# Tote-lifting mobile robot

**Who and why**
- Builders of automated tote stores need a small robot that takes one tote from the lowest rack level to a picking station. They run it with their own fleet software.

**Volume, cost, maker**
- 1,000 a year at a works cost of €6,000, with tooling written off over five years.
- Made by a plate and machining shop with its own moulding. Its deburring tumbler takes parts up to 300 mm long, and its milling cutters reach 50 mm.

**What it must fit**
- Euro tote, 600 × 400 mm, up to 40 kg gross, with the centre of mass up to 150 mm to one side.
- The rack holds the tote's underside at 500 mm, the station at 800 mm. Both use fingers along the tote's length, 25 mm deep, within a middle band 200 mm wide. The robot drives in along them.
- Aisles are 720 mm wide. Bays open off them at right angles, between posts 560 mm apart.
- Position codes on the floor.

**Performance**
- 2 m/s loaded; stops from top speed within 2.5 m.
- Full lift in 5 s; quarter turn of its travel direction in 1.5 s.
- Floor joints and dips up to 4 mm, without losing grip.
- An 8 h shift on one charge, from a 51.8 V battery at a mean draw of 80 W.
- At most 65 kg, so that two people can lift it.

**Safety and surroundings**
- Works indoors in a fenced area. Small items fall from totes and must not reach live parts.
- Emergency stops to ISO 13850 within reach at both ends; touching an obstacle at either end also stops it.
- After a stop, one person can push it clear.
- The battery can be changed with hand tools, also when the robot is dead.

---

**What the aisle and the shelf dictate**

A 600 × 400 tote measures 721 mm across its corners, so it can't turn in a 720 mm aisle. It must travel crosswise along the aisle and then lengthwise into the bay, without changing its heading.

The shelf sets the heights. Guides around the tote must pass under it on the way in, so with 50 mm guides the tray has to sink below 450 mm. At the station it must rise above 800 mm. That is a stroke of at least 350 mm, and I take 400.

The lift raises 40 kg, about 5 kg of deck and tray, and half the weight of its own linkage: some 49 kg, or 480 N. On the floor, robot and load come to about 97 kg.

**Turning the base under the tote**

Four mecanum wheels could move in both directions without turning. They need two more wheel drives, where a turret needs one small one, which counts against the €6,000 aim, and their small rollers suit floor joints poorly. I choose two driven wheels and a turret between base and lift, so that the base turns while the tote stands still.

The base is a drum of 512 mm with flats 464 apart. Over the stop buttons it sweeps 539 mm, so it can also turn between the posts and come out nose first, with its one obstacle sensor leading.

The turret runs on a crossed roller bearing, 55 × 120 × 15. A 100 W servo drives it through 20:1 and gears of 20 and 80 teeth: 0.32 × 20 × 4 × 0.85 = 21.8 Nm at 225°/s, of which I count on 21. Where a full tote itself must turn, it has 40 × (0.6² + 0.4²)/12 = 1.7 kg m². Reaching full speed in 0.5 s takes 14 Nm, which leaves 7 Nm for the upper structure. A load 150 mm off centre adds 40 × 0.15² = 0.9 kg m², which takes those 7 too and calls on the motor's peak.

**Grip that follows the payload**

With rigid castors, a dip would lift the driven wheels. Sprung wheels would carry a fixed force, too much empty or too little with 40 kg aboard. Instead both drives and the front castor share a rocker, pivoted 70 mm ahead of the axle; the rear castor is fixed to the chassis. With castors 194 mm from the centre, a central load puts 124/264 = 47% on the driven wheels, whatever it weighs. Their own mass brings this to about half.

Braking at 1.5 m/s² takes 97 × 1.5 = 146 N, a friction of about 0.31. That is 5.5 Nm a wheel, against 1.27 × 10 × 0.9 = 11 Nm from a 400 W servo and a 10:1 reducer. At 300 rpm a 150 mm wheel runs at 2.36 m/s. A load 150 mm to one side shifts 392 × 150/428 = 137 N between the wheels, and the lighter one keeps over 90 N.

**Four hundred millimetres out of a flat housing**

Between turret plate and lowered deck there are 139 mm. A telescopic column would need several stages in that height. A single scissor rises by L(sin 56° − sin 8°), so 400 mm needs arms of 580 mm, longer than the drum. Two stages need arms of only 290 mm.

A flat scissor needs a large thrust: 2 × 480/tan 8° = 6.8 kN. Starting at 5° would take 11 kN. A 20 × 5 ball screw pulls a crosshead along two rails. It is driven by the same servo as the wheels, through 5:1 and a chain of 15 to 20 teeth, which gives 8.8 kN at 37 mm/s. The crosshead moves 125 mm, about 3.4 s plus ramps. Three identical motors also help the cost.

The screw pulls toward the anchor yoke, so it works in tension. That yoke holds both the thrust bearings and the fixed feet, which keeps the pull out of the turret plate. A ball screw runs backwards, so the motor has a power-off brake.

**Pivots and a load to one side**

With the load centred, each lower crossing bears 5.1 kN: 3.4 from the foot and 1.7 from the upper stage. A 17 mm spherical bearing takes it without edge loading; its pin is pressed into the outer arm and a welded boss. The feet turn on 18 mm pins in dry bushes, the other pivots on 12 mm ones.

Cross shafts with knurled seats tie the inner arms together, so that both sides rise alike. Even so, a load 150 mm off centre puts almost the whole weight on one side, and could double the pivot forces there. In a seat 20 mm long, the 63 MPa at the edge of each main pin's seat would then become 126, over the press fit's 95. The welded bosses are therefore 20 mm long and make the seats 27 mm, which brings the 126 down to 85. The pins now reach 172 mm from the middle, 4 more than an opening of 336 mm would leave them, so the housing's opening is 350 mm wide. They clear it by under 3 mm.

**A tray that lets the fingers through**

The tray is two runners 226 mm apart with nothing between them, on posts 65 mm high. The fingers pass down between the runners and draw out above the deck. Six acetal wedges guide the tote into place.

**Plate, profile and a few moulds**

At 1,000 a year, laser-cut plate with drilled holes needs jigs but no patterns, so chassis, deck and rocker are 6061-T6 plate. Aluminium also serves the mass limit. The arms are 9 mm S355, ground to thickness because pivot clearances depend on it.

Base, top and turret plates, rocker beam, electronics tray, arms, deck and runners exceed the tumbler's 300 mm, so a chamfer mill breaks their edges. The crosshead is 64 mm deep, more than the cutters reach, and is milled from both faces. Pivot blocks and roller tracks are sawn from extrusions.

The covers carry bosses, windows and pockets. Over 5,000 robots, each €10,000 of mould adds €2, so they are injection-moulded, in PC-ABS and PC. The shells draw along the direction of travel, and the holes across the draw are drilled.

**Power, stopping and leads**

The pack holds 51.8 × 15 = 777 Wh. Buttons and contact edges trip a latching safety controller. The drivers ramp down, which takes 2.36/1.5 = 1.6 s from full speed; after 1.7 s the contacts drop drive power and brakes. A release button frees wheels and turret for pushing.

A slip ring feeds the lift, so the turret turns endlessly. The tote sensor's lead climbs the arms, with slack wherever it passes from one moving part to the next. Gasketed hatches cover the hand holes above boards and pack.

**Assembly and battery access**

The base is built upward: rocker and drives, shelf and battery, electronics tray, top plate with turret drive, covers, wheels. The turret plate follows with the lift drive. Scissor and deck are assembled on the bench and set on the yokes as one; four foot pins slide in from outside.

To reach the battery, four screws free the housing, which lifts to bare the shell screws. The rear shell draws off and unplugs, and after two more screws the pack slides out. None of this needs power.

**Check against the brief**

- 40 kg: thrust met before friction, 6.8 of 8.8 kN. The pivots' friction must be worked out against the 2 kN left, of which each kilogram of contact edge on the tray takes 0.14. At 150 mm off centre I estimate a lean of 1.3°; lean, pivot fatigue and the uneven pull on the crosshead's carriages are to be tested.
- Shelf and station: met. The tray runs from 437 to 837 mm, with guide tops at 487 mm when lowered.
- Fingers: met. 226 mm between runners, and 50 mm from tote to the sensor on the deck. At full height that sensor would strike the station's 25 mm fingers, so the robot drives in with the tray at 800 to 825 mm.
- Aisle and posts: met, but tight. The tray is 688 × 488 mm, with 16 mm to spare at each end in the aisle, or 11 once it has a contact edge; whether it steers that closely is to be tested. The turning base has 10 mm a side between posts.
- Speed: met, 2.36 m/s with the tray down. Stopping: 1.9 m calculated for a centred load. One 150 mm toward the rear takes 142 N off the driven wheels and raises the friction needed from 0.31 to 146/334 = 0.44; to be tested, above all with the load off centre.
- Lift: about 4 s, and quarter turn about 1 s; both to be tested with load.
- Floor: met for 4 mm dips; the rocker follows at least 5 mm. Crossing raised joints is to be tested.
- Shift: missed with an aged pack. A new one lasts 0.85 × 777/80 = 8.3 h, to be tested; an aged one or harder duty needs a top-up. To last the shift with a fifth of its capacity gone, the pack needs 80 × 8/(0.85 × 0.8 × 51.8) = 18.2 Ah. A fourth row of 5 Ah cells must make it 20, in a case that grows to the rear. The covers' plugs and leads lie there, and new places for them are still to be worked out.
- Mass: to be weighed. The pieces add up to about 57 kg. The larger pack adds a third of its 5.1 kg, or 1.7, which leaves about 6 kg for the tray's contact edge and the radio stop.
- Floor codes: a bought camera looks down through the base; reading at speed is to be tested.
- Fleet software: not shown; the data link and its commands must be agreed with the buyer.
- Falling items: hatches cover the hand holes, and a guard roofs the lift's driver; to be tested.
- Emergency stops: missed for reach. They are fitted at both ends, but only 80 and 87 mm above the floor, too low for a standing person, so the robot also needs a radio emergency stop, carried by anyone inside the fence. Where its receiver sits clear of the metal plates, and how its contacts join both stop channels, are still to be worked out. Conformity to ISO 13850 is to be assessed.
- Stop on touch: missed for tall obstacles. When it drives lengthwise, the tray overhangs the contact edges by 80 mm; along the aisle, the tray is wider than they are. Any touch starts the same braking ramp, so from full speed the robot pushes on for up to 1.9 m. The tray needs a contact edge all round, at deck height to pass under the fingers, and wired through a slip ring with more ways; 5 mm thick like the bumpers', it takes some of the aisle's 16 mm. The frame that carries it, its lead down the arms and its safety input are still to be worked out. To keep people out of the robots' way, opening a gate in the fence must trip every radio stop, which is reset only from outside.
- Pushing clear: the brakes can be freed while the pack has charge; the force to push is to be tested. A dead robot needs a charger on its contacts to free the brakes. That stays open: the brakes need a hand release, unless the buyer, still to be asked, will bring the charger.
- Battery change: met, with hexagon keys for 4 + 6 + 2 screws and no power.
- Cost: not costed; the works cost, moulds included, must be added up against €6,000 before release.

The rocker's price is pitch. With a centred 40 kg raised, I estimate that the rear castor lifts above 1.2 m/s², so the raised robot is held to 0.3 m/s and 0.5 m/s². A load lying 150 mm toward the front takes 392 × 80/264 = 119 N off that castor, most of what the robot's own weight puts there. Braking can then nod the body onto its buffers, so such loads may need gentler ramps. But 2.5 m allows no less than 2.36²/5 = 1.1 m/s², and below 2.36/1.7 = 1.4 the contacts drop out before it stands; ramp, delay or top speed has yet to be settled.

The model that follows doesn't yet have the radio stop with its gate switches, the tray's contact edge or the larger pack. All three hold up its release, as do the open questions of a dead robot's brakes and of the braking ramp.

design.py (build123d, millimetres) builds the pieces and their assembly, and ends with product, the parts list, where each made piece names the folder of its shop programs. Its other words: bodies: what moves as one, the first standing still; joins: how the copies of a body hold; joints: a tree, each at 0 in the pose drawn; flexible: thin and springy; stops: copies that meet at the end of a range; loops: pins that close a linkage; couples: gears, screws, belts and cables; rolls: how it runs on the floor; order: each copy with the way it comes from, and how far; show: about six seconds of the product at work; along: threaded on before the wire is fixed; prop: only held or worked on; carries: the load of its use; yearly: how many are made in a year; spec: the ratings, loads, sizes and flows of such a product; drives: what moves each axis; tools: tool points with their payload; unit: two parts of one bought reducer or screw; harnesses: wires and cables with their ends, holds and runs, cut to length. Part 1 of 5:

FILE: design.py
"""Tote-lifting mobile robot: a differential-drive base, a slewing turret and a two-stage scissor lift."""

import math
from collections import defaultdict, namedtuple
from functools import cache

from build123d import *


LOW = (Align.CENTER, Align.CENTER, Align.MIN)
HIGH = (Align.CENTER, Align.CENTER, Align.MAX)
SIDES = (1, -1)
UP, DOWN, FRONT, REAR = (0, 0, 1), (0, 0, -1), (0, -1, 0), (0, 1, 0)


def sin(degrees):
    return math.sin(math.radians(degrees))


def cos(degrees):
    return math.cos(math.radians(degrees))


def tan(degrees):
    return math.tan(math.radians(degrees))


def both(*points):
    """Each point and its mirror image across x = 0."""
    return [(side * x, *rest) for x, *rest in points for side in SIDES]


def corners(x, y, centre=(0, 0)):
    return [(centre[0] + i * x, centre[1] + j * y) for j in SIDES for i in SIDES]


def circle(diameter, count, start=0, centre=(0, 0)):
    turns = [start + 360 * k / count for k in range(count)]
    return [(centre[0] + diameter / 2 * cos(a), centre[1] + diameter / 2 * sin(a)) for a in turns]


# Stock thicknesses
PLATE, BEAM_T, SHEET, THIN_SHEET = 7.94, 9.53, 2.66, 1.52
BEND_R = 4
EDGE_BREAK = 0.3  # on base, top and turret plates, rocker beam, electronics tray, arms, deck and runners, which are drawn square

# Orange shells: a drum with two flats, parted above the wheels
BODY_R, BODY_HALF, BODY_BLEND = 256, 232, 90
WALL, SEAM = 3, 3
ROOT_R = WALL / 2  # inside corners of the mouldings
SHUT_OFF = 5  # lean of the hidden edges along which the halves of a mould shut on each other
DRAFT = 1  # the flats lean in toward the ends to leave the mould
SHELL_Z0, SHELL_Z1, SHELL_FLANGE, FLANGE_DRAFT = 48, 194.8, 28, 0.6
FLANGE_TAPER_Y = 85  # from here to the seam the flange narrows under the housing
SHOULDER_H, SHOULDER_IN = 22, 6
ARCH_R = 82
SEAT_W, SHELL_SCREWS = 8, both((208, 112), (150, 183), (50, 231))  # the housing, unscrewed and lifted, bares all at any turret angle
PANEL_HALF, PANEL_Z1, PANEL_GAP = 186, 119, 0.3
PANEL_BOSS_X, PANEL_BOSS_Z = (-160, -55, 55, 160), 128
EAR_W, EAR_TOP = 20, PANEL_BOSS_Z + 6
BOSS_D, BOSS_PILOT, BOSS_H = 7.5, 2.8, 15
RECESS_TURN, RECESS_Z, RECESS_W, RECESS_H, RECESS_DEPTH = 33.5, 85, 90, 44, 10
BUTTON_PITCH, BUTTON_HOLE = 30, 16.27  # standard 16 mm panel holes
STOP_TURN, STOP_POCKET, STOP_DEPTH, FRONT_STOP_Z, REAR_STOP_Z = 38, 44, 8, 87, 80
REAR_POCKET_W = 54
STOP_RISE, STOP_STROKE = 21, 4  # the head stands 13 proud of the skin, and 9 when latched
STOP_LUG_D, STOP_LUG_R = 2.5, 8.5  # keeps the button from turning as it is twisted free
SNOUT_W, SNOUT_H = 52, 16
LIGHT_W, LIGHT_H, FRONT_LIGHT_Z, REAR_LIGHT_Z = 120, 10, 62, 153
SOCKET_W, SOCKET_H, SOCKET_Z, SOCKET_SCREW_X = 58, 32, 102, 38
DOCK_EYE_D, DOCK_EYE_Z = 8, 62
BREAKER_TURN, BREAKER_Z, BREAKER_HOLE = -56, 80, 32  # the main switch lies behind a finger hole in the rear shell

# Rubber rim
RIM_Z0, RIM_Z1, RIM_OUT, RIM_IN, RIM_LIP_Z = 25, 47.5, 3, 8, 52
RIM_SCREWS, RIM_TAB_T = both((213, 92), (168, 166), (72, 225)), 4
LIMITER_D, LIMITER_L, LIMITER_FLANGE = 6, 3.3, 1  # steel sleeves let the screws squeeze the tabs by a sixth
EDGE_T, EDGE_H, EDGE_Z = 5, 12, 39
EDGE_LEAD_X, EDGE_LEAD_D = -110, 5

# Black housing
HOUSING_R, HOUSING_HALF, HOUSING_Z0, HOUSING_Z1 = 254, 229, 198, 315
LEDGE_OUT_Z, LEDGE_X, LEDGE_Z, RIDGE_X = 246, 192, 265, 184
HOUSING_CORNER, HOUSING_EDGE, HOUSING_DRAFT = 20, 6, 1.5
OPENING_W, OPENING_L, OPENING_R, OPENING_LIP = 350, 350, 16, 12  # the main pins' heads pass its sides
GRIP_AT, GRIP_W, GRIP_L, GRIP_DEPTH = (30, -197), 70, 20, 6
DIMPLE_AT, DIMPLE_D, DIMPLE_DEPTH = (40, -224), 10, 2
HOUSING_POSTS = corners(90, 200)

# Wheels
WHEEL_D, WHEEL_W, HUB_D = 150, 36, 134
AXLE_Z = WHEEL_D / 2
HUB_WEB, HUB_BORE, HUB_DISH_D, HUB_DISH = 12, 122, 104, 2
BEAD_D, BEAD_W = 137, 6  # the knurled bead that keys the tyre
OUTPUT_D, OUTPUT_PCD = 63, 50  # the wheel reducer's output flange

# Scissor
ARM_L, ARM_W, ARM_T, ARM_X = 290, 28, 9, 131.5
EYE_D, EYE_BLEND = 48, 40  # the lower arms swell round the main pins
ARM_LUG_AT, ARM_LUG_W, ARM_LUG_H = 60, 14, 7  # on the outer upper arms, from the knee
ARM_ANGLE, ARM_LOW, ARM_HIGH = 31, 8, 56
FOOT_Y, FOOT_Z = -135, 253
SPAN, RISE = ARM_L * cos(ARM_ANGLE), ARM_L * sin(ARM_ANGLE)
MIDDLE_Y, SLIDE_Y, KNEE_Z, HEAD_Z = FOOT_Y + SPAN / 2, FOOT_Y + SPAN, FOOT_Z + RISE, FOOT_Z + 2 * RISE
SLIDE_IN, SLIDE_OUT = FOOT_Y + ARM_L * cos(ARM_HIGH), FOOT_Y + ARM_L * cos(ARM_LOW)
SHAFT_D = 25
KNURL_D = 17  # the cross shafts' seats in the inner arms: straight knurl, DIN 82 RAA 0.8
PIN_D, SEAT_D, PIN_SEAT_L, PIN_HEAD_D, PIN_HEAD_T, COLLAR_T = 12, 14, 17, 24, 2, 2
FOOT_SEAT_D, FOOT_SEAT_L, FOOT_GROOVE_D, FOOT_GROOVE_W, FOOT_GROOVE_AT = 15, 20, 13, 5.5, 13
RUNNING, SLIDING, PRESSED, LEAD_IN = 0.04, 0.03, 0.03, 0.6
Bush = namedtuple("Bush", "bore seat length flange_d flange")
BUSH, FOOT_BUSH = Bush(PIN_D, SEAT_D, 12, 20, 1), Bush(18, 20, 12, 26, 1)  # ISO 3547
BALL_BORE, BALL_OD, BALL_W, BALL_RACE_W, BALL_SPHERE = 17, 30, 14, 10, 25  # spherical plain bearing GE 17, ISO 12240-1
ARM_BOSS_D, ARM_BOSS_L, MAIN_SEAT_D, MAIN_SEAT_FIT, MAIN_HEAD_D, MAIN_HEAD_T = 38, 20, 25, 0.04, 28, 1.5
END_PLAY, WASHER_T, MAIN_WASHER_D, MAIN_WASHER_T = 0.2, 1.6, 22, 2.5
BUSH_GAP, JOURNAL_L = BUSH.flange + END_PLAY, BUSH.length + 2 * END_PLAY
OUTER_ARM_X = ARM_X + ARM_T + BUSH_GAP
MAIN_SHOULDER_X = ARM_X + ARM_T + (BALL_W - BALL_RACE_W) / 2
BLOCK_L, BLOCK_W, BLOCK_H, BLOCK_PIN_Z, BLOCK_SCREW = 42, 24, 35, 22, 13
ROLLER_D, ROLLER_PLAY = 26, 0.7
TRACK_X0, TRACK_X1, TRACK_Y0, TRACK_L, TRACK_WALL = 108, 128, 10, 156, 4
TRACK_SCREW_X, TRACK_SCREWS = 119, (-65, 0, 65)

# Deck, tray and tote
DECK_W, DECK_L = 300, 334
DECK_Z = HEAD_Z + BLOCK_PIN_Z
POST_SIDE, POST_WALL, POST_H, POSTS = 30, 3, 65, corners(128, 135)
POST_SCREWS = [(x + side * 8, y) for x, y in POSTS for side in SIDES]
TRAY_Z = DECK_Z + PLATE + POST_H
TOTE_Z = TRAY_Z + PLATE
TOTE_W, TOTE_L, TOTE_H, TOTE_PLAY = 400, 600, 325, 2  # Euro footprint 600 x 400
TAB_L, TAB_W, TAB_H, TAB_TOE, TAB_TIP, TAB_X = 40, 18, 50, 14, 10, 150
TAB_SCREWS = (14, 30)
RUNNER_X, RUNNER_W, STUB_W = 137, 48, 40
TABS = [(TAB_X, side * (TOTE_L / 2 + TOTE_PLAY), 90 * side) for side in SIDES] + [(TOTE_W / 2 + TOTE_PLAY, 0, 0)]  # of one runner
TAB_SCREW_POINTS = [(x + d * cos(turn), y + d * sin(turn)) for x, y, turn in TABS for d in TAB_SCREWS]
TOTE_EYE_AT, TOTE_EYE_H = (-45, -100), 22

# Chassis
BASE_Z1 = 33
BASE_Z0 = BASE_Z1 - PLATE
PILLAR_D, PILLAR_H, PILLARS = 20, 148, corners(138, 68)
TOP_Z0 = BASE_Z1 + PILLAR_H
TOP_Z1 = TOP_Z0 + PLATE
CASTOR_Y, CASTOR_H, CASTOR_D, CASTOR_TRAIL, CASTOR_PITCH, CASTOR_ROOM = 194, 70, 50, 16, 23, 98
SHELF_POST_D, SHELF_POSTS = 16, both((75, 64), (62, 190))
SHELF_Z1 = CASTOR_H + PLATE
BATTERY_W, BATTERY_L, BATTERY_H, BATTERY_Y = 200, 110, 96, 103
BATTERY_FOOT_X, BATTERY_FOOT_T, BATTERY_STUD_Y, SHELF_EDGE_Y = 110, 3.2, 62, 150
BATTERY_STUDS = both((BATTERY_FOOT_X, BATTERY_STUD_Y))
CAMERA_TOP, CAMERA_SPAN, CAMERA_FOOT, CAMERA_SCREWS = 97, 70, 52, corners(15, 15)
STAY_HEX, STAY_H, STAY_STUD = 10, 80, 7
BAY_Z0 = BASE_Z1 + STAY_H
BAY_Z1, BAY_HALF = BAY_Z0 + SHEET, 166
BAY_STAYS = both((112, -44), (76, -208))
BAY_GROMMET, BAY_GROMMETS = (20, 15, 3, 2.5), [*both((60, -64)), (62, -192), *both((90, -58))]  # hole, bore, groove, inner lip
TOP_GROMMET = (16, 11, 8, 1)
BOARD_W, BOARD_L, BOARD_T, BOARD_X, BOARD_Y, STANDOFF_L = 120, 94, 1.6, 92, -129, 10
BOARD_HOLES = corners(BOARD_W / 2 - 4.5, BOARD_L / 2 - 4.5) + [(0, 0)]
BOARD_Z = BAY_Z0 + STANDOFF_L
STANDOFFS = [(side * BOARD_X + x, BOARD_Y + y) for side in SIDES for x, y in BOARD_HOLES]
DRIVER_W, DRIVER_L, DRIVER_H, DRIVER_EAR = 84, 52, 22, 38
BAY_DRIVERS = {"left": (105, 5, 0), "right": (-105, 5, 0), "turret": (0, -180, 90)}
DRIVER_SCREWS = [(x + s * DRIVER_EAR * cos(turn), y + s * DRIVER_EAR * sin(turn)) for x, y, turn in BAY_DRIVERS.values() for s in SIDES]
RANGER_Y, RANGER_Z = -236, BAY_Z0 - 11
CABLE_BAR_Y = -30
SAFETY_AT, SAFETY_W, SAFETY_L, SAFETY_H, SAFETY_EARS = (96, -128), 74, 86, 24, corners(42, 30)
RESISTOR_AT, RESISTOR_W, RESISTOR_L, RESISTOR_H, RESISTOR_EARS = (-90, -125), 47.5, 65, 24, corners(18.5, 17.5)
UNIT_FOOT = 3
UNIT_SCREWS = [(at[0] + x, at[1] + y) for at, ears in ((SAFETY_AT, SAFETY_EARS), (RESISTOR_AT, RESISTOR_EARS)) for x, y in ears]
HATCH_X, HATCH_Y, HATCH_W, HATCH_L, HATCH_R, HATCH_LAP = 98, 132, 88, 70, 20, 13
HATCHES = corners(HATCH_X, HATCH_Y)
# With a side of the turret turned toward a hatch, all four of its screws lie 7 or more outside the turret plate.
HATCH_HOLES = [(side * x, side * y) for x, y in (((HATCH_W + HATCH_LAP) / 2, -8), (-18, (HATCH_L + HATCH_LAP) / 2)) for side in SIDES]
HATCH_SCREWS = [point for x, y in HATCH_HOLES for point in corners(HATCH_X + x, HATCH_Y + y)]
GASKET_T, GASKET_FITTED = 2, 1.4
Angle = namedtuple("Angle", "thickness radius")
BACKSTOP, BREAKER_BRACKET = Angle(4.76, 6), Angle(SHEET, BEND_R)
ANGLE_W, ANGLE_FOOT, ANGLE_NECK, ANGLE_SCREWS = 42, 48, 24, both((10, -25))
ANGLE_R = BODY_R - STOP_DEPTH - WALL - 0.3  # the uprights' outer faces, just behind the stop buttons' pockets
BACKSTOP_AT = [Rot(0, 0, end - STOP_TURN) * Pos(0, ANGLE_R, BASE_Z1) for end in (180, 0)]
BREAKER_BRACKET_AT = Rot(0, 0, -BREAKER_TURN) * Pos(0, ANGLE_R, BASE_Z1)
BACKSTOP_NUT_ROOM, BACKSTOP_REACH = 12, 30
BREAKER_L, BREAKER_W, BREAKER_DEPTH, BREAKER_SCREW_X, BREAKER_STUD_X, BREAKER_STUD_L = 51, 19, 42, 21, 17, 12
BREAKER_KEY_L, BREAKER_KEY_W = 30, 15

# Rocker
# The body stands on the rocker's pivot and the rear castor. The wheels carry half of the robot's weight, laden or not,
# so that the ramps need a friction of 0.31 at most to stop and 0.35 to start. With 40 kg the body stays down on the rear castor up to
# 2.2 m/s2 lowered and 1.2 raised; beyond that it only nods onto its buffers, and it would tip at 5.0 and 3.0.
# Every stop, an emergency stop too, is ramped: 1.5 m/s2 lowered, and 0.5 m/s2 from 0.3 m/s with the tray up.
# The swing follows a floor within 5 mm; sills to 5 mm are crossed at 0.3 m/s or more, and higher ones need a ramp.
ROCKER_Y, ROCKER_Z, ROCKER_SWING = -70, BASE_Z1 + BLOCK_PIN_Z, 2.5
CHEEK_X, BEAM_SCREWS_Y = 180, (-95, -119, -143)
BUFFER, TAIL_BUFFER_Y, HORN_BUFFER_Y = 15, 62, 0
ROCKER_BLOCK_X = CHEEK_X - BUSH_GAP - COLLAR_T - BLOCK_W / 2
ROCKER_BLOCK_SCREWS = corners(ROCKER_BLOCK_X, BLOCK_SCREW, (0, ROCKER_Y))
TAIL_BUFFERS, HORN_BUFFERS = (both((CHEEK_X + PLATE / 2, y)) for y in (TAIL_BUFFER_Y, HORN_BUFFER_Y))

# Servo frames: flange, spigot, bolt circle, screw, shaft, shaft length, key
Frame = namedtuple("Frame", "side spigot pcd screw shaft reach key")
FRAME_60, FLAT_FRAME = Frame(60, 50, 70, 5, 14, 30, 5), Frame(60, 50, 70, 4, 8, 25, 3)
MOTOR_FLANGE = 8
BRAKE_MOTOR_L, TURRET_MOTOR_L = 120, 78
WHEEL_GEAR_L, LIFT_GEAR_L, TURRET_GEAR_L = 66, 70, 62
NOSE_D, NOSE_SCREW, NOSE_SEAT = 76, 34, 26
LIFT_SPIGOT, TURRET_SPIGOT, SPIGOT_H, LIFT_SHAFT_L = 40, 26, 3, 35  # output faces of size 60 and size 40 planetary reducers

# Turret
SLEW_BORE, SLEW_OD, SLEW_H, SLEW_PITCH, SLEW_SEAT = 55, 120, 15, 85, 1.5
SLEW_INNER, SLEW_OUTER = circle(65, 8, 22.5), circle(105, 8, 22.5)
MODULE, GEAR_TEETH, PINION_TEETH, BACKLASH, TOOTH_LEAD_IN = 2, 80, 20, 0.15, 1.5
GEAR_W, GEAR_BORE, GEAR_SCREWS = 14, 124, circle(139, 6)
PINION_W, PINION_BORE, PINION_Y = 13, 10, -MODULE * (GEAR_TEETH + PINION_TEETH) / 2
PINION_Z = TOP_Z1 + 2
HUB_Z, HUB_RISE, HUB_FLANGE, HUB_OD, HUB_SPIGOT, HUB_PILOT = TOP_Z1 - SLEW_SEAT + SLEW_H, 6.5, 3, 152, 80, 6
TURRET_Z0 = HUB_Z + HUB_RISE
TURRET_Z1 = TURRET_Z0 + PLATE
WELL_Z = TURRET_Z1 + STAY_H + WALL
RING_D, RING_Z, RING_SCREWS, BRIDGE_SCREWS = 30, TOP_Z0 - SHEET, circle(42, 3, 90), both((68, 0))
ROTOR_D, ROTOR_FLATS, ROTOR_HOLE, FORK_PLAY, FORK_SCREWS = 16, 10, 22, 1, both((16, 0))
FENCE_GAP, FENCE_W, FENCE_LAYERS = 3, 14, 2
ZERO_AT, ZERO_LEAD_AT, SWITCH_H, SWITCH_SCREWS = (0, -180), (27, -180), 14, (10, 19)

# Lift drive
BED_DEPTH, BED_CORNER = 1, 6
BED_Z = TURRET_Z1 - BED_DEPTH  # the milled seats of rails, anchor yoke and tail block
SCREW_Z = FOOT_Z - BED_Z
SCREW_D, SCREW_LEAD, SCREW_JOURNAL = 20, 5, 15
NUT_D, NUT_BORE, NUT_L, NUT_FLANGE = 36, 36.6, 51, 10  # the nut floats to the screw before its flange is tightened
NUT_SCREWS = [(23.5 * cos(a), 23.5 * sin(a)) for a in (0, 45, 135, 180, 225, 315)]
YOKE_W, YOKE_FILLET, YOKE_BOSS, LUG_W, LUG_TOP = 44, 8.5, 31, 24, 14
STOP_GAP, PAD_L, PAD_W, PAD_T = 0.3, 50, 25, 3
YOKE_TOP = ARM_L * sin(ARM_LOW) - SHAFT_D / 2 - STOP_GAP - PAD_T  # lowered, the cross shafts come to rest on the yokes' pads
ANCHOR_HALF, ANCHOR_WEB, ANCHOR_SCREWS = ARM_X - BUSH_GAP, -9, (-88, -52, 52, 88)
CROSSHEAD_HALF, CROSSHEAD_WEB, CROSSHEAD_KEEL, CROSSHEAD_HAUNCH = ARM_X + ARM_T, -4.5, -33, (48, 12)
CROSSHEAD_FORE, CROSSHEAD_AFT = 26, 38  # its faces, from the foot pins
CROSSHEAD_W = CROSSHEAD_FORE + CROSSHEAD_AFT
TAPER_OD, TAPER_T, TAPER_CUP, SEAL_T = 35, 11.75, 10, 0.3
TAPER_SEAT = TAPER_OD - PRESSED
TAIL_OD, TAIL_BEARING_W, TAIL_W, TAIL_HALF, TAIL_SCREW_X = 32, 9, 16, 58, 50
TAIL_Y = SLIDE_OUT + CROSSHEAD_AFT + NUT_FLANGE + 5
STOP_X, STOP_H, STOP_NOSE, STOP_BUFFER_Z, STOP_SQUEEZE, STOP_SCREWS = 123.3, 44, 11, 24, 2.5, (-95, -35)
STOP_Y = SLIDE_IN - CROSSHEAD_FORE - STOP_GAP - BUFFER
RAIL_X, RAIL_Y, RAIL_L, RAIL_H, RAIL_SCREWS = 92, (SLIDE_IN + SLIDE_OUT) / 2, 180, 16, (-80, -40, 0, 40, 80)
RAIL_W = 15
CARRIAGE_SCREWS = corners(12.5, 10)
CHAIN_PITCH, CHAIN_ROLLER, CHAIN_INSIDE, CHAIN_OUTSIDE, CHAIN_H, CHAIN_PIN, CHAIN_PIN_L = 9.525, 6.35, 5.72, 8.53, 8.26, 3.28, 13.5  # ISO 606, 06B-1
CHAIN_LINKS, BIG_TEETH, SMALL_TEETH, CHAIN_CENTRES = 36, 20, 15, 87.7
TAKE_UP = (-0.5, 2)  # the motor bracket slides on the turret plate to set the chain, and to take up 1% of wear
SPROCKET_L, SPROCKET_T = 25, 5.3
SPROCKET_Y = FOOT_Y + YOKE_W / 2 + TAPER_T + SEAL_T - TAPER_CUP + SPROCKET_L
LIFT_MOTOR_UP = 29
LIFT_MOTOR_X, LIFT_MOTOR_H = math.sqrt(CHAIN_CENTRES**2 - LIFT_MOTOR_UP**2), FOOT_Z + LIFT_MOTOR_UP - TURRET_Z1
BULKHEAD_Y, BULKHEAD_HALF, BULKHEAD_END, BULKHEAD_H, BULKHEAD_SILL = SPROCKET_Y + 16, 115, -20, 96, 22
BRACKET_X0, BRACKET_X1, BRACKET_FOOT, BRACKET_SCREWS_X, BRACKET_SCREW_Y = 45, 115, 9.5, (55, 107), -104
BRACKET_TOE = BULKHEAD_Y - FOOT_Y - YOKE_W / 2
PROP_AT = (LIFT_MOTOR_X, BULKHEAD_Y + LIFT_GEAR_L - 12)
BULKHEAD_FEET, GUARD_SCREWS, GUARD_SLOT_X = (-100, -52), (-100, -45), 53
COVER_X0, COVER_X1, COVER_SCREWS = -36, 50, [(-28, 62), (-28, 86)]
GUARD_HALF, GUARD_Y0, GUARD_Y1, GUARD_LIP, GUARD_NOTCH = 106, -118, -10, 60, 25
WING_Y, WING_W, WING_H = -95, 28, 87

# ---------------------------------------------------------------- drilled holes

THREAD_PITCH = {3: 0.5, 4: 0.7, 5: 0.8, 6: 1, 8: 1.25}
TAP_DRILL = {3: 2.5, 4: 3.3, 5: 4.2, 6: 5, 8: 6.8}
CLEARANCE = {3: 3.4, 3.5: 4, 4: 4.5, 5: 5.5, 6: 6.6, 8: 9}
SUNK_HEAD, DRILL_POINT = 2.24, 0.3  # in diameters
REAMING_STOCK, BORING_STOCK = 0.5, 0.8
Drilling = namedtuple("Drilling", "at along d depth tap tap_depth sink reamed", defaults=(0, 0, 0, False))


def level(points, z):
    return [(x, y, z) for x, y in points]


def drilled(d, points, along, depth):
    return [Drilling(p, along, d, depth) for p in points]


def passing(size, points, along, depth):
    return drilled(CLEARANCE[size], points, along, depth)


def sunk(size, points, along, depth):
    return [h._replace(sink=SUNK_HEAD * size) for h in passing(size, points, along, depth)]


def reamed(d, points, along, depth):
    return [h._replace(reamed=True, sink=d + 1) for h in drilled(d, points, along, depth)]


def tapped(size, points, along, depth):
    return [Drilling(p, along, TAP_DRILL[size], depth + 3 * THREAD_PITCH[size], size, depth) for p in points]


def drillings(holes):
    """What drill, tap and countersink take away."""
    cuts = []
    for h in holes:
        r = h.d / 2
        mouth = [(h.tap / 2, 0), (h.tap / 2, h.tap_depth), (r, h.tap_depth)] if h.tap else [(h.sink / 2, 0), (r, h.sink / 2 - r)] if h.sink else [(r, 0)]
        drill = h.d - REAMING_STOCK * h.reamed
        floor = dict.fromkeys([(r, h.depth), (drill / 2, h.depth), (0, h.depth + DRILL_POINT * drill)])
        cuts.append(Plane(h.at, z_dir=h.along) * turned((0, 0), *mouth, *floor))
    return cuts


THROUGH = PLATE + 2

# ---------------------------------------------------------------- shared features


def symmetric(half):
    """An outline from its half on the +x side."""
    return half + [(-x, y) for x, y in reversed(half)]


@cache
def turned(*profile):
    """A solid of revolution about z from (radius, z) corners."""
    with BuildPart() as solid:
        with BuildSketch(Plane.XZ):
            Polygon(*profile, align=None)
        revolve(axis=Axis.Z)
    return solid.part


def rounded(points, radius):
    with BuildSketch() as outline:
        Polygon(*points, align=None)
        fillet(outline.vertices(), radius)
    return outline.sketch


def plate(outline, thickness, holes=()):
    with BuildPart() as part:
        extrude(outline, thickness, dir=UP)
        if holes:
            add(drillings(holes), mode=Mode.SUBTRACT)
    return part.part


# ---------------------------------------------------------------- covers


def body_plan(inset=0):
    """The base's outline; the flats lean in toward both ends, the shells' draft."""
    half, reach = BODY_HALF - inset, BODY_R + 10
    with BuildSketch() as plan:
        Circle(BODY_R - inset)
        end = half - reach * tan(DRAFT)
        Polygon((half, 0), (end, reach), (-end, reach), (-half, 0), (-end, -reach), (end, -reach), align=None, mode=Mode.INTERSECT)
        fillet([v for v in plan.vertices() if abs(v.Y) > 1], BODY_BLEND - inset)
    return plan.sketch


def leaning_plan(inset, y):
    """The +y half of the base's outline, with sides that cross its flats at y and lean by the shut-off's angle."""
    x = BODY_HALF - inset - y * tan(DRAFT)
    with BuildSketch() as plan:
        add(body_plan(inset))
        Rectangle(2 * BODY_R, 2 * y)
        Polygon(*symmetric([(x + (y - end) * tan(SHUT_OFF), end) for end in (0, 2 * BODY_R)]), align=None, mode=Mode.INTERSECT)
    return plan.sketch


def skin_y(x, inset=0):
    return math.sqrt((BODY_R - inset) ** 2 - x**2)


def flange_z(y):
    """Top of a shell's flange, which falls toward the end for draft."""
    return SHELL_Z1 - abs(y) * tan(FLANGE_DRAFT)


def flange_plane(inset=0):
    return Plane((0, 0, SHELL_Z1 - inset), x_dir=(1, 0, 0), z_dir=(0, sin(FLANGE_DRAFT), cos(FLANGE_DRAFT)))


def on_drum(edges, inset):
    """Those of the edges that lie on the drum, inset from its skin."""
    return [e for e in edges if all(abs(math.hypot((e @ t).X, (e @ t).Y) + inset - BODY_R) < 0.01 for t in (0, 0.3, 0.6, 1))]


def on_skin(turn, z, depth):
    """A plane that looks out of the drum, turn degrees from +y toward +x."""
    out = Vector(sin(turn), cos(turn), 0)
    return Plane(out * (BODY_R - depth) + Vector(0, 0, z), x_dir=(-cos(turn), sin(turn), 0), z_dir=out)


SHELL_HOLES = passing(4, level(SHELL_SCREWS, SHELL_Z1), DOWN, 7)
FRONT_STOP, REAR_STOP = (on_skin(STOP_TURN, z, STOP_DEPTH) for z in (FRONT_STOP_Z, REAR_STOP_Z))
RECESS_PLANE = on_skin(-RECESS_TURN, RECESS_Z, RECESS_DEPTH)
BUTTON_PLANES = [RECESS_PLANE.shift_origin(RECESS_PLANE.from_local_coords((k * BUTTON_PITCH, 0))) for k in (1, 0, -1)]


def panel_hole(plane, diameter=BUTTON_HOLE, up=0):
    return Drilling(tuple(plane.from_local_coords((0, up))), tuple(-plane.z_dir), diameter, WALL + 1)


def stop_holes(plane):
    return [panel_hole(plane, STOP_LUG_D, STOP_LUG_R), panel_hole(plane)]


REAR_WALL_HOLES = [*stop_holes(REAR_STOP), panel_hole(on_skin(BREAKER_TURN, BREAKER_Z, 0), BREAKER_HOLE)._replace(depth=2 * WALL)]
BUTTON_HOLES = [panel_hole(plane) for plane in BUTTON_PLANES] + stop_holes(FRONT_STOP)


def pocket(turn, z, depth, width, height, grow=0):
    """A recess in the drum whose inner side flares, so that the mould leaves along y."""
    floor, high = on_skin(turn, z, depth + grow), depth + grow + 2
    flare, way = abs(turn) + 3, math.copysign(1, turn)
    with BuildPart() as recess:
        for level in (0, high):
            inner = width / 2 + grow / cos(flare) + (level - grow) * tan(flare)
            rest = grow + (level - grow) * tan(3)
            with BuildSketch(floor.offset(level)):
                with Locations((way * (inner - width / 2 - rest) / 2, 0)):
                    RectangleRounded(inner + width / 2 + rest, height + 2 * rest, 5 + grow + level * tan(3))
        loft(ruled=True)
        fillet(recess.faces().sort_by(Axis(floor.origin, floor.z_dir))[0].edges(), ROOT_R + grow)
    return recess.part


@cache
def shell_body(inset=0):
    """The solid half drum on the +y side; with an inset, the room in it."""
    knee = SHELL_Z1 - SHOULDER_H
    with BuildPart() as body:
        extrude(Plane.XY.offset(SHELL_Z0 - inset) * body_plan(inset), SHELL_Z1 + 1 - SHELL_Z0 + inset)
        top = body.faces().sort_by(Axis.Z)[-1]
        chamfer(top.edges(), SHOULDER_IN, SHOULDER_H + 1, reference=top)
        fillet(body.edges().filter_by_position(Axis.Z, knee - 0.1, knee + 0.1), 40 - inset)
        split(bisect_by=flange_plane(inset), keep=Keep.BOTTOM)
        split(bisect_by=Plane.XZ.offset(inset / 6 - SEAM / 2), keep=Keep.BOTTOM)
        if inset:
            fillet([e for e in body.faces().sort_by(Axis.Z)[-1].edges() if e.center().Y > SEAM], ROOT_R)
    return body.part


def across(y, x=0, z=0):
    """A plane square to y that looks toward +y."""
    return Plane((x, y, z), x_dir=(-1, 0, 0), z_dir=REAR)


def window(width, height, z, radius):
    with BuildPart() as prism:
        with BuildSketch(across(BODY_R / 2, z=z)):
            RectangleRounded(width, height, radius)
        extrude(amount=BODY_R)
    return prism.part


def panel_window(gap, draft):
    """The end panel's outline along y; its two ends spread by the draft."""
    with BuildPart() as prism:
        for y in (BODY_R / 2, BODY_R + 10):
            with BuildSketch(across(y)):
                RectangleRounded(2 * (PANEL_HALF - gap + (y - skin_y(PANEL_HALF)) * tan(draft)), 2 * (PANEL_Z1 - gap), 5 - gap)
        loft(ruled=True)
    return prism.part


def rib(x, y, width, z0, z1, lean=FLANGE_DRAFT):
    """A bar that starts at y and widens toward the wall."""
    with BuildPart() as bar:
        with BuildSketch(Plane.XY.offset(z0)):
            with Locations((x, y)):
                Polygon(*symmetric([(width / 2, 0), (width / 2 + BODY_R * tan(lean), BODY_R)]), align=None)
        extrude(amount=z1 - z0)
    return bar.part


def boss_y(x):
    return skin_y(x) - BOSS_H


def half_shell(outside, room, bosses):
    """Wall, top flange with its seats, half wheel arches and screw bosses of a shell."""
    with BuildPart() as fittings:
        for x, y in SHELL_SCREWS:
            sole = Plane((x, y + 3, TOP_Z1), z_dir=(0, sin(FLANGE_DRAFT), cos(FLANGE_DRAFT)))
            add(rib(x, y - 6, SEAT_W, TOP_Z0, flange_z(y) - 2).split(sole))  # each seat runs out into the wall, as the mould draws
        for x, z in bosses:
            with Locations(across(boss_y(x), x, z)):
                Cone(BOSS_D / 2, BOSS_D / 2 + 20 * tan(DRAFT), 20, align=LOW)
        add(shell_body(WALL / 2), mode=Mode.INTERSECT)
    with BuildPart() as shell:
        add(outside)
        add(room, mode=Mode.SUBTRACT)
        extrude(Plane.XY.offset(SHELL_Z1 - 10) * leaning_plan(SHELL_FLANGE, FLANGE_TAPER_Y), 20, dir=UP, mode=Mode.SUBTRACT)
        with Locations((0, 0, AXLE_Z)):
            Cylinder(ARCH_R, 3 * BODY_R, rotation=(0, 90, 0), mode=Mode.SUBTRACT)
        add(fittings.part)
        fillet([e for e in on_drum(shell.edges(), WALL) if any(math.dist((e.center().X, e.center().Z), boss) < BOSS_D for boss in bosses)], ROOT_R / 2)
        for x, z in bosses:
            with Locations(across(boss_y(x), x, z)):
                Cylinder(BOSS_PILOT / 2, BOSS_H - 4, align=LOW, mode=Mode.SUBTRACT)
    return shell.part


@cache
def front_shell_moulding():
    with BuildPart() as shell:
        add(half_shell(shell_body(), shell_body(WALL), [(x, PANEL_BOSS_Z) for x in PANEL_BOSS_X]))
        add(panel_window(0, -DRAFT), mode=Mode.SUBTRACT)
    return shell.part


def make_front_shell():
    with BuildPart() as shell:
        add(front_shell_moulding())
        add(drillings(SHELL_HOLES), mode=Mode.SUBTRACT)
    return shell.part


@cache
def rear_shell_body(inset=0):
    with BuildPart() as body:
        add(shell_body(inset))
        add(pocket(STOP_TURN, REAR_STOP_Z, STOP_DEPTH, REAR_POCKET_W, STOP_POCKET, inset), mode=Mode.SUBTRACT)
        if inset:
            fillet(body.edges(Select.NEW), ROOT_R)
    return body.part


@cache
def rear_shell_moulding():
    with BuildPart() as shell:
        add(half_shell(rear_shell_body(), rear_shell_body(WALL), both((SOCKET_SCREW_X, SOCKET_Z))))
        add(window(LIGHT_W + 0.4, LIGHT_H + 0.4, REAR_LIGHT_Z, 4.2), mode=Mode.SUBTRACT)
        add(window(SOCKET_W + 0.6, SOCKET_H + 0.6, SOCKET_Z, 6.3), mode=Mode.SUBTRACT)
        with Locations(across(BODY_R, z=DOCK_EYE_Z)):
            Cylinder(DOCK_EYE_D / 2 + 0.1, 4 * WALL, mode=Mode.SUBTRACT)
    return shell.part


def make_rear_shell():
    with BuildPart() as shell:
        add(rear_shell_moulding())
        add(drillings(SHELL_HOLES + REAR_WALL_HOLES), mode=Mode.SUBTRACT)
    return shell.part


def panel_pockets(grow=0):
    """The recess of the three small buttons, and the front stop button's."""
    return [pocket(-RECESS_TURN, RECESS_Z, RECESS_DEPTH, RECESS_W, RECESS_H, grow), pocket(STOP_TURN, FRONT_STOP_Z, STOP_DEPTH, STOP_POCKET, STOP_POCKET, grow)]


@cache
def panel_body(inset=0):
    with BuildPart() as body:
        with Locations((0, 0, SHELL_Z0 - inset)):
            Cylinder(BODY_R - inset, PANEL_Z1, align=LOW)
        if not inset:
            add(panel_window(PANEL_GAP, DRAFT), mode=Mode.INTERSECT)
        add(panel_pockets(inset), mode=Mode.SUBTRACT)
        if inset:
            fillet(body.edges(Select.NEW), ROOT_R)
    return body.part


def ear_plan(x, z0, z1):
    """An ear seen from above; the mould shuts beside it, so it widens toward the wall."""
    return rib(x, boss_y(x) - WALL - 0.5, EAR_W, z0, z1, SHUT_OFF)


def ear(x):
    """Hooks up behind a boss of the shell."""
    seat, top = boss_y(x), PANEL_Z1 - PANEL_GAP
    with BuildPart() as hook:
        with BuildSketch(Plane.YZ.offset(x)) as section:
            heel, knee = (seat - WALL, top - 2.7), (seat, top + 0.24)
            Polygon(heel, (seat + 24, top - WALL), (seat + 24, top - 0.03), knee, (seat, EAR_TOP), (seat - WALL, EAR_TOP), align=None)
            fillet(section.vertices().sort_by_distance(knee)[0], ROOT_R)
            fillet(section.vertices().sort_by_distance(heel)[0], WALL)
        extrude(amount=EAR_W, both=True)
        add(ear_plan(x, 0, SHELL_Z1), mode=Mode.INTERSECT)
        Cylinder(BODY_R - WALL / 2, SHELL_Z1, align=LOW, mode=Mode.INTERSECT)
        with Locations(across(seat, x, PANEL_BOSS_Z)):
            Cylinder(2, 8, mode=Mode.SUBTRACT)
    return hook.part


@cache
def panel_moulding():
    with BuildPart() as panel:
        add(panel_body())
        add(panel_body(WALL), mode=Mode.SUBTRACT)
        add(window(LIGHT_W + 0.4, LIGHT_H + 0.4, FRONT_LIGHT_Z, 4.2), mode=Mode.SUBTRACT)
        add(window(SNOUT_W + 3, SNOUT_H + 3, RANGER_Z, 7.5), mode=Mode.SUBTRACT)
        add([ear(x) for x in PANEL_BOSS_X])
        sole = PANEL_Z1 - PANEL_GAP - WALL
        fillet(on_drum(panel.edges().filter_by_position(Axis.Z, sole, sole + 0.5), WALL), ROOT_R)
    return panel.part


def make_end_panel():
    with BuildPart() as panel:
        add(panel_moulding())
        add(drillings(BUTTON_HOLES), mode=Mode.SUBTRACT)
    return panel.part


def edge_lead_hole():
    with BuildPart() as pin:
        with Locations(across(skin_y(EDGE_LEAD_X, RIM_IN + 4), EDGE_LEAD_X, EDGE_Z)):
            Cylinder(EDGE_LEAD_D / 2, BODY_R / 2, align=LOW)
    return pin.part


def make_rim_bumper():
    with BuildPart() as rim:
        extrude(Plane.XY.offset(RIM_Z0) * body_plan(-RIM_OUT), RIM_Z1 - RIM_Z0)
        fillet(rim.edges().group_by(Axis.Z)[0], 7)
        fillet(rim.edges().group_by(Axis.Z)[-1], 2.5)
        extrude(Plane.XY.offset(RIM_Z1) * body_plan(WALL + 0.2), RIM_LIP_Z - RIM_Z1)  # the lip that backs the shell
        extrude(body_plan(RIM_IN), 2 * RIM_LIP_Z, mode=Mode.SUBTRACT)
        split(bisect_by=Plane.XZ.offset(4 - ARCH_R), keep=Keep.BOTTOM)
        with BuildSketch(Plane.XY.offset(BASE_Z1)):
            for x, y in RIM_SCREWS:
                SlotCenterPoint((1.05 * x, 1.05 * y), (x, y), 16)
            add(body_plan(RIM_IN - 2), mode=Mode.INTERSECT)
            with Locations(*RIM_SCREWS):
                Circle(LIMITER_D / 2, mode=Mode.SUBTRACT)
        extrude(amount=RIM_TAB_T)
        add(edge_lead_hole(), mode=Mode.SUBTRACT)
    return rim.part


def make_safety_edge():
    """The contact strip round a rim bumper; a touch anywhere on it trips the safety controller."""
    with BuildPart() as strip:
        extrude(Plane.XY.offset(EDGE_Z - EDGE_H / 2) * body_plan(-RIM_OUT - EDGE_T), EDGE_H)
        fillet(strip.edges().group_by(Axis.Z)[0] + strip.edges().group_by(Axis.Z)[-1], EDGE_T - 1)
        extrude(body_plan(-RIM_OUT), RIM_LIP_Z, mode=Mode.SUBTRACT)
        split(bisect_by=Plane.XZ.offset(-ARCH_R), keep=Keep.BOTTOM)
    return strip.part


@cache
def housing_body(inset=0):
    """The black housing as a solid, with its recesses; with an inset, the room in it."""
    low, top, lean = HOUSING_Z0 - inset, HOUSING_Z1 - inset, tan(HOUSING_DRAFT)
    flank = [(HOUSING_HALF - inset, low), (HOUSING_HALF - inset - (LEDGE_OUT_Z - low) * lean, LEDGE_OUT_Z - 0.6 * inset), (LEDGE_X - 0.9 * inset, LEDGE_Z - 0.65 * inset), (RIDGE_X - 0.85 * inset, top)]
    with BuildPart() as body:
        with BuildSketch(Plane.XZ) as section:
            Polygon(*symmetric(flank), align=None)
            fillet(section.vertices().group_by(Axis.Y)[2], 14 + inset)
            fillet(section.vertices().group_by(Axis.Y)[1], 24 - inset)
        extrude(amount=HOUSING_R + 10, both=True)
        with Locations((0, 0, low)):
            Cone(HOUSING_R - inset, HOUSING_R - inset - (top - low) * lean, top - low, align=LOW, mode=Mode.INTERSECT)
        upright = [e for f in body.faces().filter_by(GeomType.CONE) for e in f.edges() if low + 1 < e.center().Z < top - 1]
        fillet(upright, HOUSING_CORNER - inset)
        fillet(body.faces().sort_by(Axis.Z)[-1].edges(), HOUSING_EDGE - inset)
        with BuildSketch(Plane.XY.offset(top - GRIP_DEPTH)):  # finger recess
            with Locations(GRIP_AT):
                RectangleRounded(GRIP_W + 2 * inset, GRIP_L + 2 * inset, 6 + inset)
        extrude(amount=GRIP_DEPTH + 1, taper=-5, mode=Mode.SUBTRACT)
        with Locations((*DIMPLE_AT, top - DIMPLE_DEPTH)):  # dimple at the front edge
            Cone(DIMPLE_D / 2 - 1 + 0.6 * inset, DIMPLE_D / 2 + 0.5 + 0.6 * inset, DIMPLE_DEPTH + 1, align=LOW, mode=Mode.SUBTRACT)
        with Locations(*[(x, y, WELL_Z - inset) for x, y in HOUSING_POSTS]):  # screw wells
            Cone(5.5 + 0.8 * inset, 6.5 + 0.8 * inset, 30, align=LOW, mode=Mode.SUBTRACT)
    return body.part


def opening(grow, taper, height):
    """The scissor's opening, from the lower edge of its lip upward."""
    with BuildPart() as prism:
        with BuildSketch(Plane.XY.offset(HOUSING_Z1 - OPENING_LIP)):
            RectangleRounded(OPENING_W + 2 * grow, OPENING_L + 2 * grow, OPENING_R + grow)
        extrude(amount=height, taper=-taper)
    return prism.part


def make_housing():
    with BuildPart() as housing:
        add(housing_body())
        add(housing_body(WALL), mode=Mode.SUBTRACT)
        add(opening(2, 2, OPENING_LIP - 1))
        add(opening(0, -1, OPENING_LIP + 1), mode=Mode.SUBTRACT)
        with Locations(*[(x, y, WELL_Z) for x, y in HOUSING_POSTS]):
            Cylinder(2.75, 3 * WALL, mode=Mode.SUBTRACT)
    return housing.part


TAB_HOLES = drilled(BOSS_PILOT, [(x, 0, TAB_W / 2) for x in TAB_SCREWS], REAR, 14)


def make_tote_tab():
    """The wedge that guides the tote, lying on its side, with its toe on x = 0."""
    with BuildSketch() as side:
        Polygon((0, 0), (TAB_L, 0), (TAB_L, TAB_H), (TAB_L - TAB_TIP, TAB_H), (0, TAB_TOE), align=None)
        fillet([v for v in side.vertices() if v.Y > 1], 3.5)
    return plate(side.sketch, TAB_W, TAB_HOLES)


def make_tote():
    with BuildPart() as tote:
        with BuildSketch():
            RectangleRounded(TOTE_W, TOTE_L, 10)
        extrude(amount=TOTE_H)
        field, sunk = TOTE_H - 62, 8  # sunk fields between the foot, the rim band and the ribs
        with Locations(*both((TOTE_W / 2, 0, 20))):
            Box(2 * sunk, TOTE_L - 50, field, align=LOW, mode=Mode.SUBTRACT)
        with Locations(*[(0, side * TOTE_L / 2, 20) for side in SIDES]):
            Box(TOTE_W - 130, 2 * sunk, field, align=LOW, mode=Mode.SUBTRACT)
            with Locations(*both((TOTE_W / 2 - 39, 0))):
                Box(38, 2 * sunk, field, align=LOW, mode=Mode.SUBTRACT)
        with Locations(*level(corners(TOTE_W / 2 - 88, (TOTE_L - sunk) / 2), 20)):  # upright ribs on the ends
            Box(3, sunk, field, align=LOW)
        with Locations(*both((TOTE_W / 2 - sunk + 2, 0, TOTE_H - 66))):
            Box(6, TOTE_L - 180, 4)
        with Locations(*[(x, y, 20 + field * k / 6) for x, y in corners(TOTE_W / 2 - 39, (TOTE_L - sunk) / 2) for k in range(1, 6)]):  # rungs between the corner ribs
            Box(38, sunk, 3)
        with Locations(*both(*[(TOTE_W / 2, 130 * (k - 1.5), TOTE_H - 21) for k in range(4)])):  # pockets in the rim band
            Box(2 * sunk, 80, 14, mode=Mode.SUBTRACT)
        with BuildSketch(Plane.XY.offset(3)):
            RectangleRounded(TOTE_W - 2 * sunk - 5, TOTE_L - 2 * sunk - 5, 4)
        extrude(amount=TOTE_H, mode=Mode.SUBTRACT)
    return tote.part


# ---------------------------------------------------------------- chassis

ANGLE_POINTS = [tuple((place * Pos(point)).position)[:2] for place in (*BACKSTOP_AT, BREAKER_BRACKET_AT) for point in ANGLE_SCREWS]
BASE_HOLES = [
    *sunk(8, level(PILLARS, 0), UP, THROUGH),
    *sunk(6, level(SHELF_POSTS + ROCKER_BLOCK_SCREWS, 0), UP, THROUGH),
    *tapped(5, level(BAY_STAYS + ANGLE_POINTS, PLATE), DOWN, THROUGH),
    *tapped(4, level(TAIL_BUFFERS + UNIT_SCREWS + corners(12, CAMERA_FOOT) + RIM_SCREWS + [(x, -y) for x, y in RIM_SCREWS], PLATE), DOWN, THROUGH),
]


def make_base_plate():
    with BuildSketch() as outline:
        add(body_plan(RIM_IN + 0.2))
        with Locations(*both((BODY_HALF, 0))):  # room for the wheels, the rocker's cheeks and the reducers' flanges
            RectangleRounded(2 * (WHEEL_W + 3), WHEEL_D + 6, 6, mode=Mode.SUBTRACT)
            RectangleRounded(2 * (BODY_HALF - CHEEK_X + 2), 104, 4, mode=Mode.SUBTRACT)
            RectangleRounded(2 * (BODY_HALF - CHEEK_X + 15), 90, 4, mode=Mode.SUBTRACT)
        with Locations((0, CASTOR_Y), (0, -CASTOR_Y)):
            Circle(CASTOR_ROOM / 2, mode=Mode.SUBTRACT)
        Circle(30, mode=Mode.SUBTRACT)  # the floor camera's view
    return plate(outline.sketch, PLATE, BASE_HOLES)


PINION_SCREWS = circle(50, 4, 45, (0, PINION_Y))
ZERO_SCREWS = [(ZERO_AT[0] - d, ZERO_AT[1]) for d in SWITCH_SCREWS]
FENCE_SCREWS = circle(MODULE * (GEAR_TEETH + 2) + 2 * FENCE_GAP + FENCE_W, 4, 45)
TOP_HOLES = [
    *sunk(8, level(PILLARS, PLATE), DOWN, THROUGH),
    *sunk(4, level(PINION_SCREWS, PLATE), DOWN, THROUGH),
    *tapped(5, level(SLEW_OUTER, PLATE), DOWN, THROUGH),
    *tapped(4, level(FENCE_SCREWS + BRIDGE_SCREWS + HORN_BUFFERS + HATCH_SCREWS + SHELL_SCREWS + [(x, -y) for x, y in SHELL_SCREWS], PLATE), DOWN, THROUGH),
    *tapped(3, level(ZERO_SCREWS, PLATE), DOWN, THROUGH),
]


def top_outline():
    with BuildSketch() as outline:
        add(body_plan(10))
        with Locations(*[(x, end * (y + 56)) for x, y in SHELL_SCREWS for end in SIDES]):  # clear the shells' seats beyond their screws
            RectangleRounded(SEAT_W + 4, 100, 2, mode=Mode.SUBTRACT)
        with Locations(*corners(BODY_HALF, SHELL_SCREWS[0][1] + 56)):
            Rectangle(2 * (BODY_HALF - SHELL_SCREWS[0][0]), 100, mode=Mode.SUBTRACT)
        Circle(SLEW_PITCH / 2 + 3, mode=Mode.SUBTRACT)
        with Locations((0, PINION_Y)):
            Circle((TURRET_SPIGOT - BORING_STOCK) / 2, mode=Mode.SUBTRACT)
        with Locations(ZERO_LEAD_AT):
            Circle(TOP_GROMMET[0] / 2, mode=Mode.SUBTRACT)
        with Locations(*HATCHES):  # hand holes over the boards and the pack's plugs
            RectangleRounded(HATCH_W, HATCH_L, HATCH_R, mode=Mode.SUBTRACT)
    return outline.sketch


SLEW_RECESS = SLEW_OD + RUNNING


def make_top_plate():
    """The slewing bearing's recess and the reducer's pilot fix the centres of the gears."""
    with BuildPart() as top:
        add(plate(top_outline(), PLATE, TOP_HOLES))
        with Locations((0, 0, PLATE)):
            Cylinder(SLEW_RECESS / 2, SLEW_SEAT, align=HIGH, mode=Mode.SUBTRACT)
        with Locations((0, PINION_Y)):
            Hole(TURRET_SPIGOT / 2)
    return top.part


def hatch_outline():
    with BuildSketch() as outline:
        RectangleRounded(HATCH_W + 2 * HATCH_LAP, HATCH_L + 2 * HATCH_LAP, HATCH_R + HATCH_LAP)
        with Locations(*HATCH_HOLES):
            Circle(CLEARANCE[4] / 2, mode=Mode.SUBTRACT)
    return outline.sketch


def make_hatch():
    """Keeps what falls through the scissor's opening off the boards and the pack."""
    return plate(hatch_outline(), THIN_SHEET)


def make_hatch_gasket():
    with BuildSketch() as frame:
        add(hatch_outline())
        RectangleRounded(HATCH_W, HATCH_L, HATCH_R, mode=Mode.SUBTRACT)
    return plate(frame.sketch, GASKET_T)


SHELF_CASTOR_SCREWS = corners(CASTOR_PITCH, CASTOR_PITCH, (0, CASTOR_Y))
SHELF_HOLES = sunk(6, level(SHELF_POSTS + SHELF_CASTOR_SCREWS, PLATE), DOWN, THROUGH) + tapped(4, level(BATTERY_STUDS, PLATE), DOWN, THROUGH)
SHELF_HOLES += tapped(4, both((BATTERY_FOOT_X, SHELF_EDGE_Y, PLATE / 2)), FRONT, 14)


def make_battery_shelf():
    return plate(rounded(symmetric([(122, 48), (122, SHELF_EDGE_Y), (78, SHELF_EDGE_Y), (78, 204), (34, CASTOR_Y + 35)]), 6), PLATE, SHELF_HOLES)


def spacer_holes(length, size):
    return tapped(size, [(0, 0, length)], DOWN, 2 * size) + tapped(size, [(0, 0, 0)], UP, 2 * size)

def spacer(diameter, length, size):
    with BuildPart() as part:
        Cylinder(diameter / 2, length, align=LOW)
        chamfer(part.edges().filter_by(GeomType.CIRCLE), 0.5)
        add(drillings(spacer_holes(length, size)), mode=Mode.SUBTRACT)
    return part.part


PILLAR, SHELF_POST = (PILLAR_D, PILLAR_H, 8), (SHELF_POST_D, CASTOR_H - BASE_Z1, 6)
REDUCER_POST = (SHELF_POST_D, LIFT_MOTOR_H - FRAME_60.side / 2, 6)


def make_pillar():
    return spacer(*PILLAR)


def make_shelf_post():
    return spacer(*SHELF_POST)


def make_reducer_post():
    """Stands under the lift reducer's motor flange, and takes the overhang off the motor bracket."""
    return spacer(*REDUCER_POST)


RANGER_SCREWS = both((22, RANGER_Y))


def make_electronics_tray():
    with BuildSketch() as outline:
        add(rounded(symmetric([(30, RANGER_Y - 8), (42, -227), (100, -211), (BAY_HALF, -168), (BAY_HALF, 36), (32, 36), (32, -134)]), 6))
        with Locations(*[p for p in PILLARS if p[1] < 0]):
            Circle(PILLAR_D / 2 + 1, mode=Mode.SUBTRACT)
        with Locations((0, CABLE_BAR_Y)):  # carries the cables that cross the middle
            Rectangle(70, 22)
        for points, d in ((BAY_GROMMETS, BAY_GROMMET[0]), (BAY_STAYS, 5.5), (STANDOFFS, 4.2), (DRIVER_SCREWS, 5.4), (RANGER_SCREWS, 4.5)):
            with Locations(*points):
                Circle(d / 2, mode=Mode.SUBTRACT)
    return plate(outline.sketch, SHEET)


CAMERA_BRACKET_W, CAMERA_BRACKET_END = 44, 60
CAMERA_BRACKET_HOLES = (corners(12, CAMERA_FOOT), 5), (CAMERA_SCREWS, 3.4), ([(0, 0)], 16)


def make_camera_bracket():
    inner, high = CAMERA_SPAN / 2, CAMERA_TOP - BASE_Z1
    with BuildPart() as bracket:
        with BuildSketch(Plane.YZ) as hat:
            Polygon((0, high), (inner, high), (inner, 0), (CAMERA_BRACKET_END, 0), (CAMERA_BRACKET_END, SHEET), (inner + SHEET, SHEET), (inner + SHEET, high + SHEET), (0, high + SHEET), align=None)
            for corner, radius in (((inner, high), BEND_R), ((inner + SHEET, SHEET), BEND_R), ((inner, 0), BEND_R + SHEET), ((inner + SHEET, high + SHEET), BEND_R + SHEET)):
                fillet(hat.vertices().sort_by_distance(corner)[0], radius)
            mirror(about=Plane.YZ)
        extrude(amount=CAMERA_BRACKET_W / 2, both=True)
        for points, d in CAMERA_BRACKET_HOLES:
            with Locations(*points):
                Hole(d / 2)
    return bracket.part


def angle_foot(size):
    """The flat of a bent angle's foot; the upright's outer face is y = 0."""
    with BuildSketch() as foot:
        Polygon(*symmetric([(ANGLE_W / 2, -ANGLE_FOOT), (ANGLE_W / 2, -sum(size))]), align=None)
        fillet(foot.vertices().group_by(Axis.Y)[0], 3)
        with Locations(*ANGLE_SCREWS):
            Circle(CLEARANCE[5] / 2, mode=Mode.SUBTRACT)
    return foot.sketch


def bent_angle(size, upright):
    with BuildPart() as angle:
        with BuildSketch(Plane.XY.offset(sum(size))):
            Rectangle(ANGLE_W, size.thickness, align=(Align.CENTER, Align.MAX))
        revolve(axis=Axis((0, -sum(size), sum(size)), (-1, 0, 0)), revolution_arc=90)
        extrude(angle_foot(size), size.thickness, dir=UP)
        extrude(Plane.XZ * upright, size.thickness, dir=FRONT)
    return angle.part


def backstop_upright():
    """A sill under the button's nut and a post beside it; open toward the middle, where the button passes as the shell is drawn off."""
    half, root = ANGLE_W / 2, sum(BACKSTOP)
    sill, top = REAR_STOP_Z - BACKSTOP_NUT_ROOM - BASE_Z1, FRONT_STOP_Z + STOP_POCKET / 2 - BASE_Z1
    with BuildSketch() as upright:
        Polygon((-half, root), (half, root), (half, ANGLE_NECK), (BACKSTOP_REACH, sill), (BACKSTOP_REACH, top), (BACKSTOP_NUT_ROOM, top), (BACKSTOP_NUT_ROOM, sill), (-half, sill), align=None)
        fillet([v for v in upright.vertices() if v.Y > root + 1], 5)
    return upright.sketch


def make_backstop():
    """Takes a kick on a stop button from the floor of its pocket into the base plate."""
    return bent_angle(BACKSTOP, backstop_upright())


def breaker_upright():
    root, middle, half = sum(BREAKER_BRACKET), BREAKER_Z - BASE_Z1, BREAKER_L / 2 + 3
    with BuildSketch() as upright:
        Polygon(*symmetric([(ANGLE_W / 2, root), (ANGLE_W / 2, ANGLE_NECK), (half, middle - BREAKER_W / 2), (half, middle + BREAKER_HOLE / 2 + 5)]), align=None)
        fillet([v for v in upright.vertices() if v.Y > root + 1], 5)
        with Locations((0, middle)):
            RectangleRounded(BREAKER_KEY_L + 1, BREAKER_KEY_W + 1, 1, mode=Mode.SUBTRACT)
            with Locations(*both((BREAKER_SCREW_X, 0))):
                Circle(CLEARANCE[3] / 2, mode=Mode.SUBTRACT)
    return upright.sketch


def make_switch_bracket():
    """Keeps the main switch and the pack's leads on the chassis when the shell is off, and closes the finger hole from behind."""
    return bent_angle(BREAKER_BRACKET, breaker_upright())


def make_slip_ring_bridge():
    """The slip ring hangs under it by its flange, so that the fixed leads pass no hole."""
    with BuildSketch() as outline:
        add(rounded(symmetric([(20, -30), (38, -13), (76, -10), (76, 10), (38, 13), (20, 30)]), 6))
        for points, d in (([(0, 0)], ROTOR_HOLE), (RING_SCREWS, 3.4), (BRIDGE_SCREWS, 4.5)):
            with Locations(*points):
                Circle(d / 2, mode=Mode.SUBTRACT)
    return plate(outline.sketch, SHEET)


# ---------------------------------------------------------------- rocker and wheels

BEAM_Z = CASTOR_H + BEAM_T / 2
CHEEK_HOLES = [
    *reamed(SEAT_D, [(ROCKER_Y, ROCKER_Z, PLATE)], DOWN, THROUGH),
    *tapped(5, level(corners(NOSE_SCREW, NOSE_SCREW, (0, AXLE_Z)), PLATE), DOWN, THROUGH),
    *passing(5, [(y, BEAM_Z, PLATE) for y in BEAM_SCREWS_Y], DOWN, THROUGH),
]


def make_rocker_cheek():
    """Drawn in the product's y and z. At the ends of the swing the tail meets a buffer on the base plate, and the horn one under the top plate."""
    drop, rise = [BUFFER + (y - ROCKER_Y + BUFFER / 2) * tan(ROCKER_SWING) for y in (TAIL_BUFFER_Y, HORN_BUFFER_Y)]
    tail, horn, half = BASE_Z1 + drop, TOP_Z0 - rise, 46
    below = [(-152, 64), (ROCKER_Y - 20, 39), (-52, 39), (-42, AXLE_Z - half), (half, AXLE_Z - half), (half, tail), (TAIL_BUFFER_Y + 12, tail)]
    above = [(TAIL_BUFFER_Y + 12, 72), (half, AXLE_Z + half), (HORN_BUFFER_Y + 14, horn), (HORN_BUFFER_Y - 10, horn), (-half, AXLE_Z + half), (-152, 84)]
    with BuildSketch() as outline:
        add(rounded(below + above, 4))
        with Locations((0, AXLE_Z)):
            Circle(NOSE_D / 2 + 0.2, mode=Mode.SUBTRACT)
    return plate(outline.sketch, PLATE, CHEEK_HOLES)


BEAM_END_Y, BEAM_END_STOCK = (-151, -83), 1
BEAM_CASTOR_SCREWS = corners(CASTOR_PITCH, CASTOR_PITCH, (0, -CASTOR_Y))
BEAM_HOLES = sunk(6, level(BEAM_CASTOR_SCREWS, BEAM_T), DOWN, BEAM_T + 2)
BEAM_HOLES += [h for side in SIDES for h in tapped(5, [(side * CHEEK_X, y, BEAM_T / 2) for y in BEAM_SCREWS_Y], (-side, 0, 0), 15)]


def beam_outline():
    return rounded(symmetric([(33, -CASTOR_Y - 33), (62, -180), *[(CHEEK_X + BEAM_END_STOCK, y) for y in BEAM_END_Y], (45, -138)]), 4)


def make_rocker_beam():
    """Its milled ends space the cheeks and stand them square, so that both bushes run true on their pins."""
    with BuildPart() as beam:
        extrude(beam_outline(), BEAM_T, dir=UP)
        Box(2 * CHEEK_X, 2 * BODY_R, BEAM_T, align=LOW, mode=Mode.INTERSECT)
        add(drillings(BEAM_HOLES), mode=Mode.SUBTRACT)
    return beam.part


HUB_SEAT, HUB_RIM = WHEEL_W - HUB_WEB, WHEEL_W - HUB_DISH
WHEEL_SCREWS = circle(OUTPUT_PCD, 3)
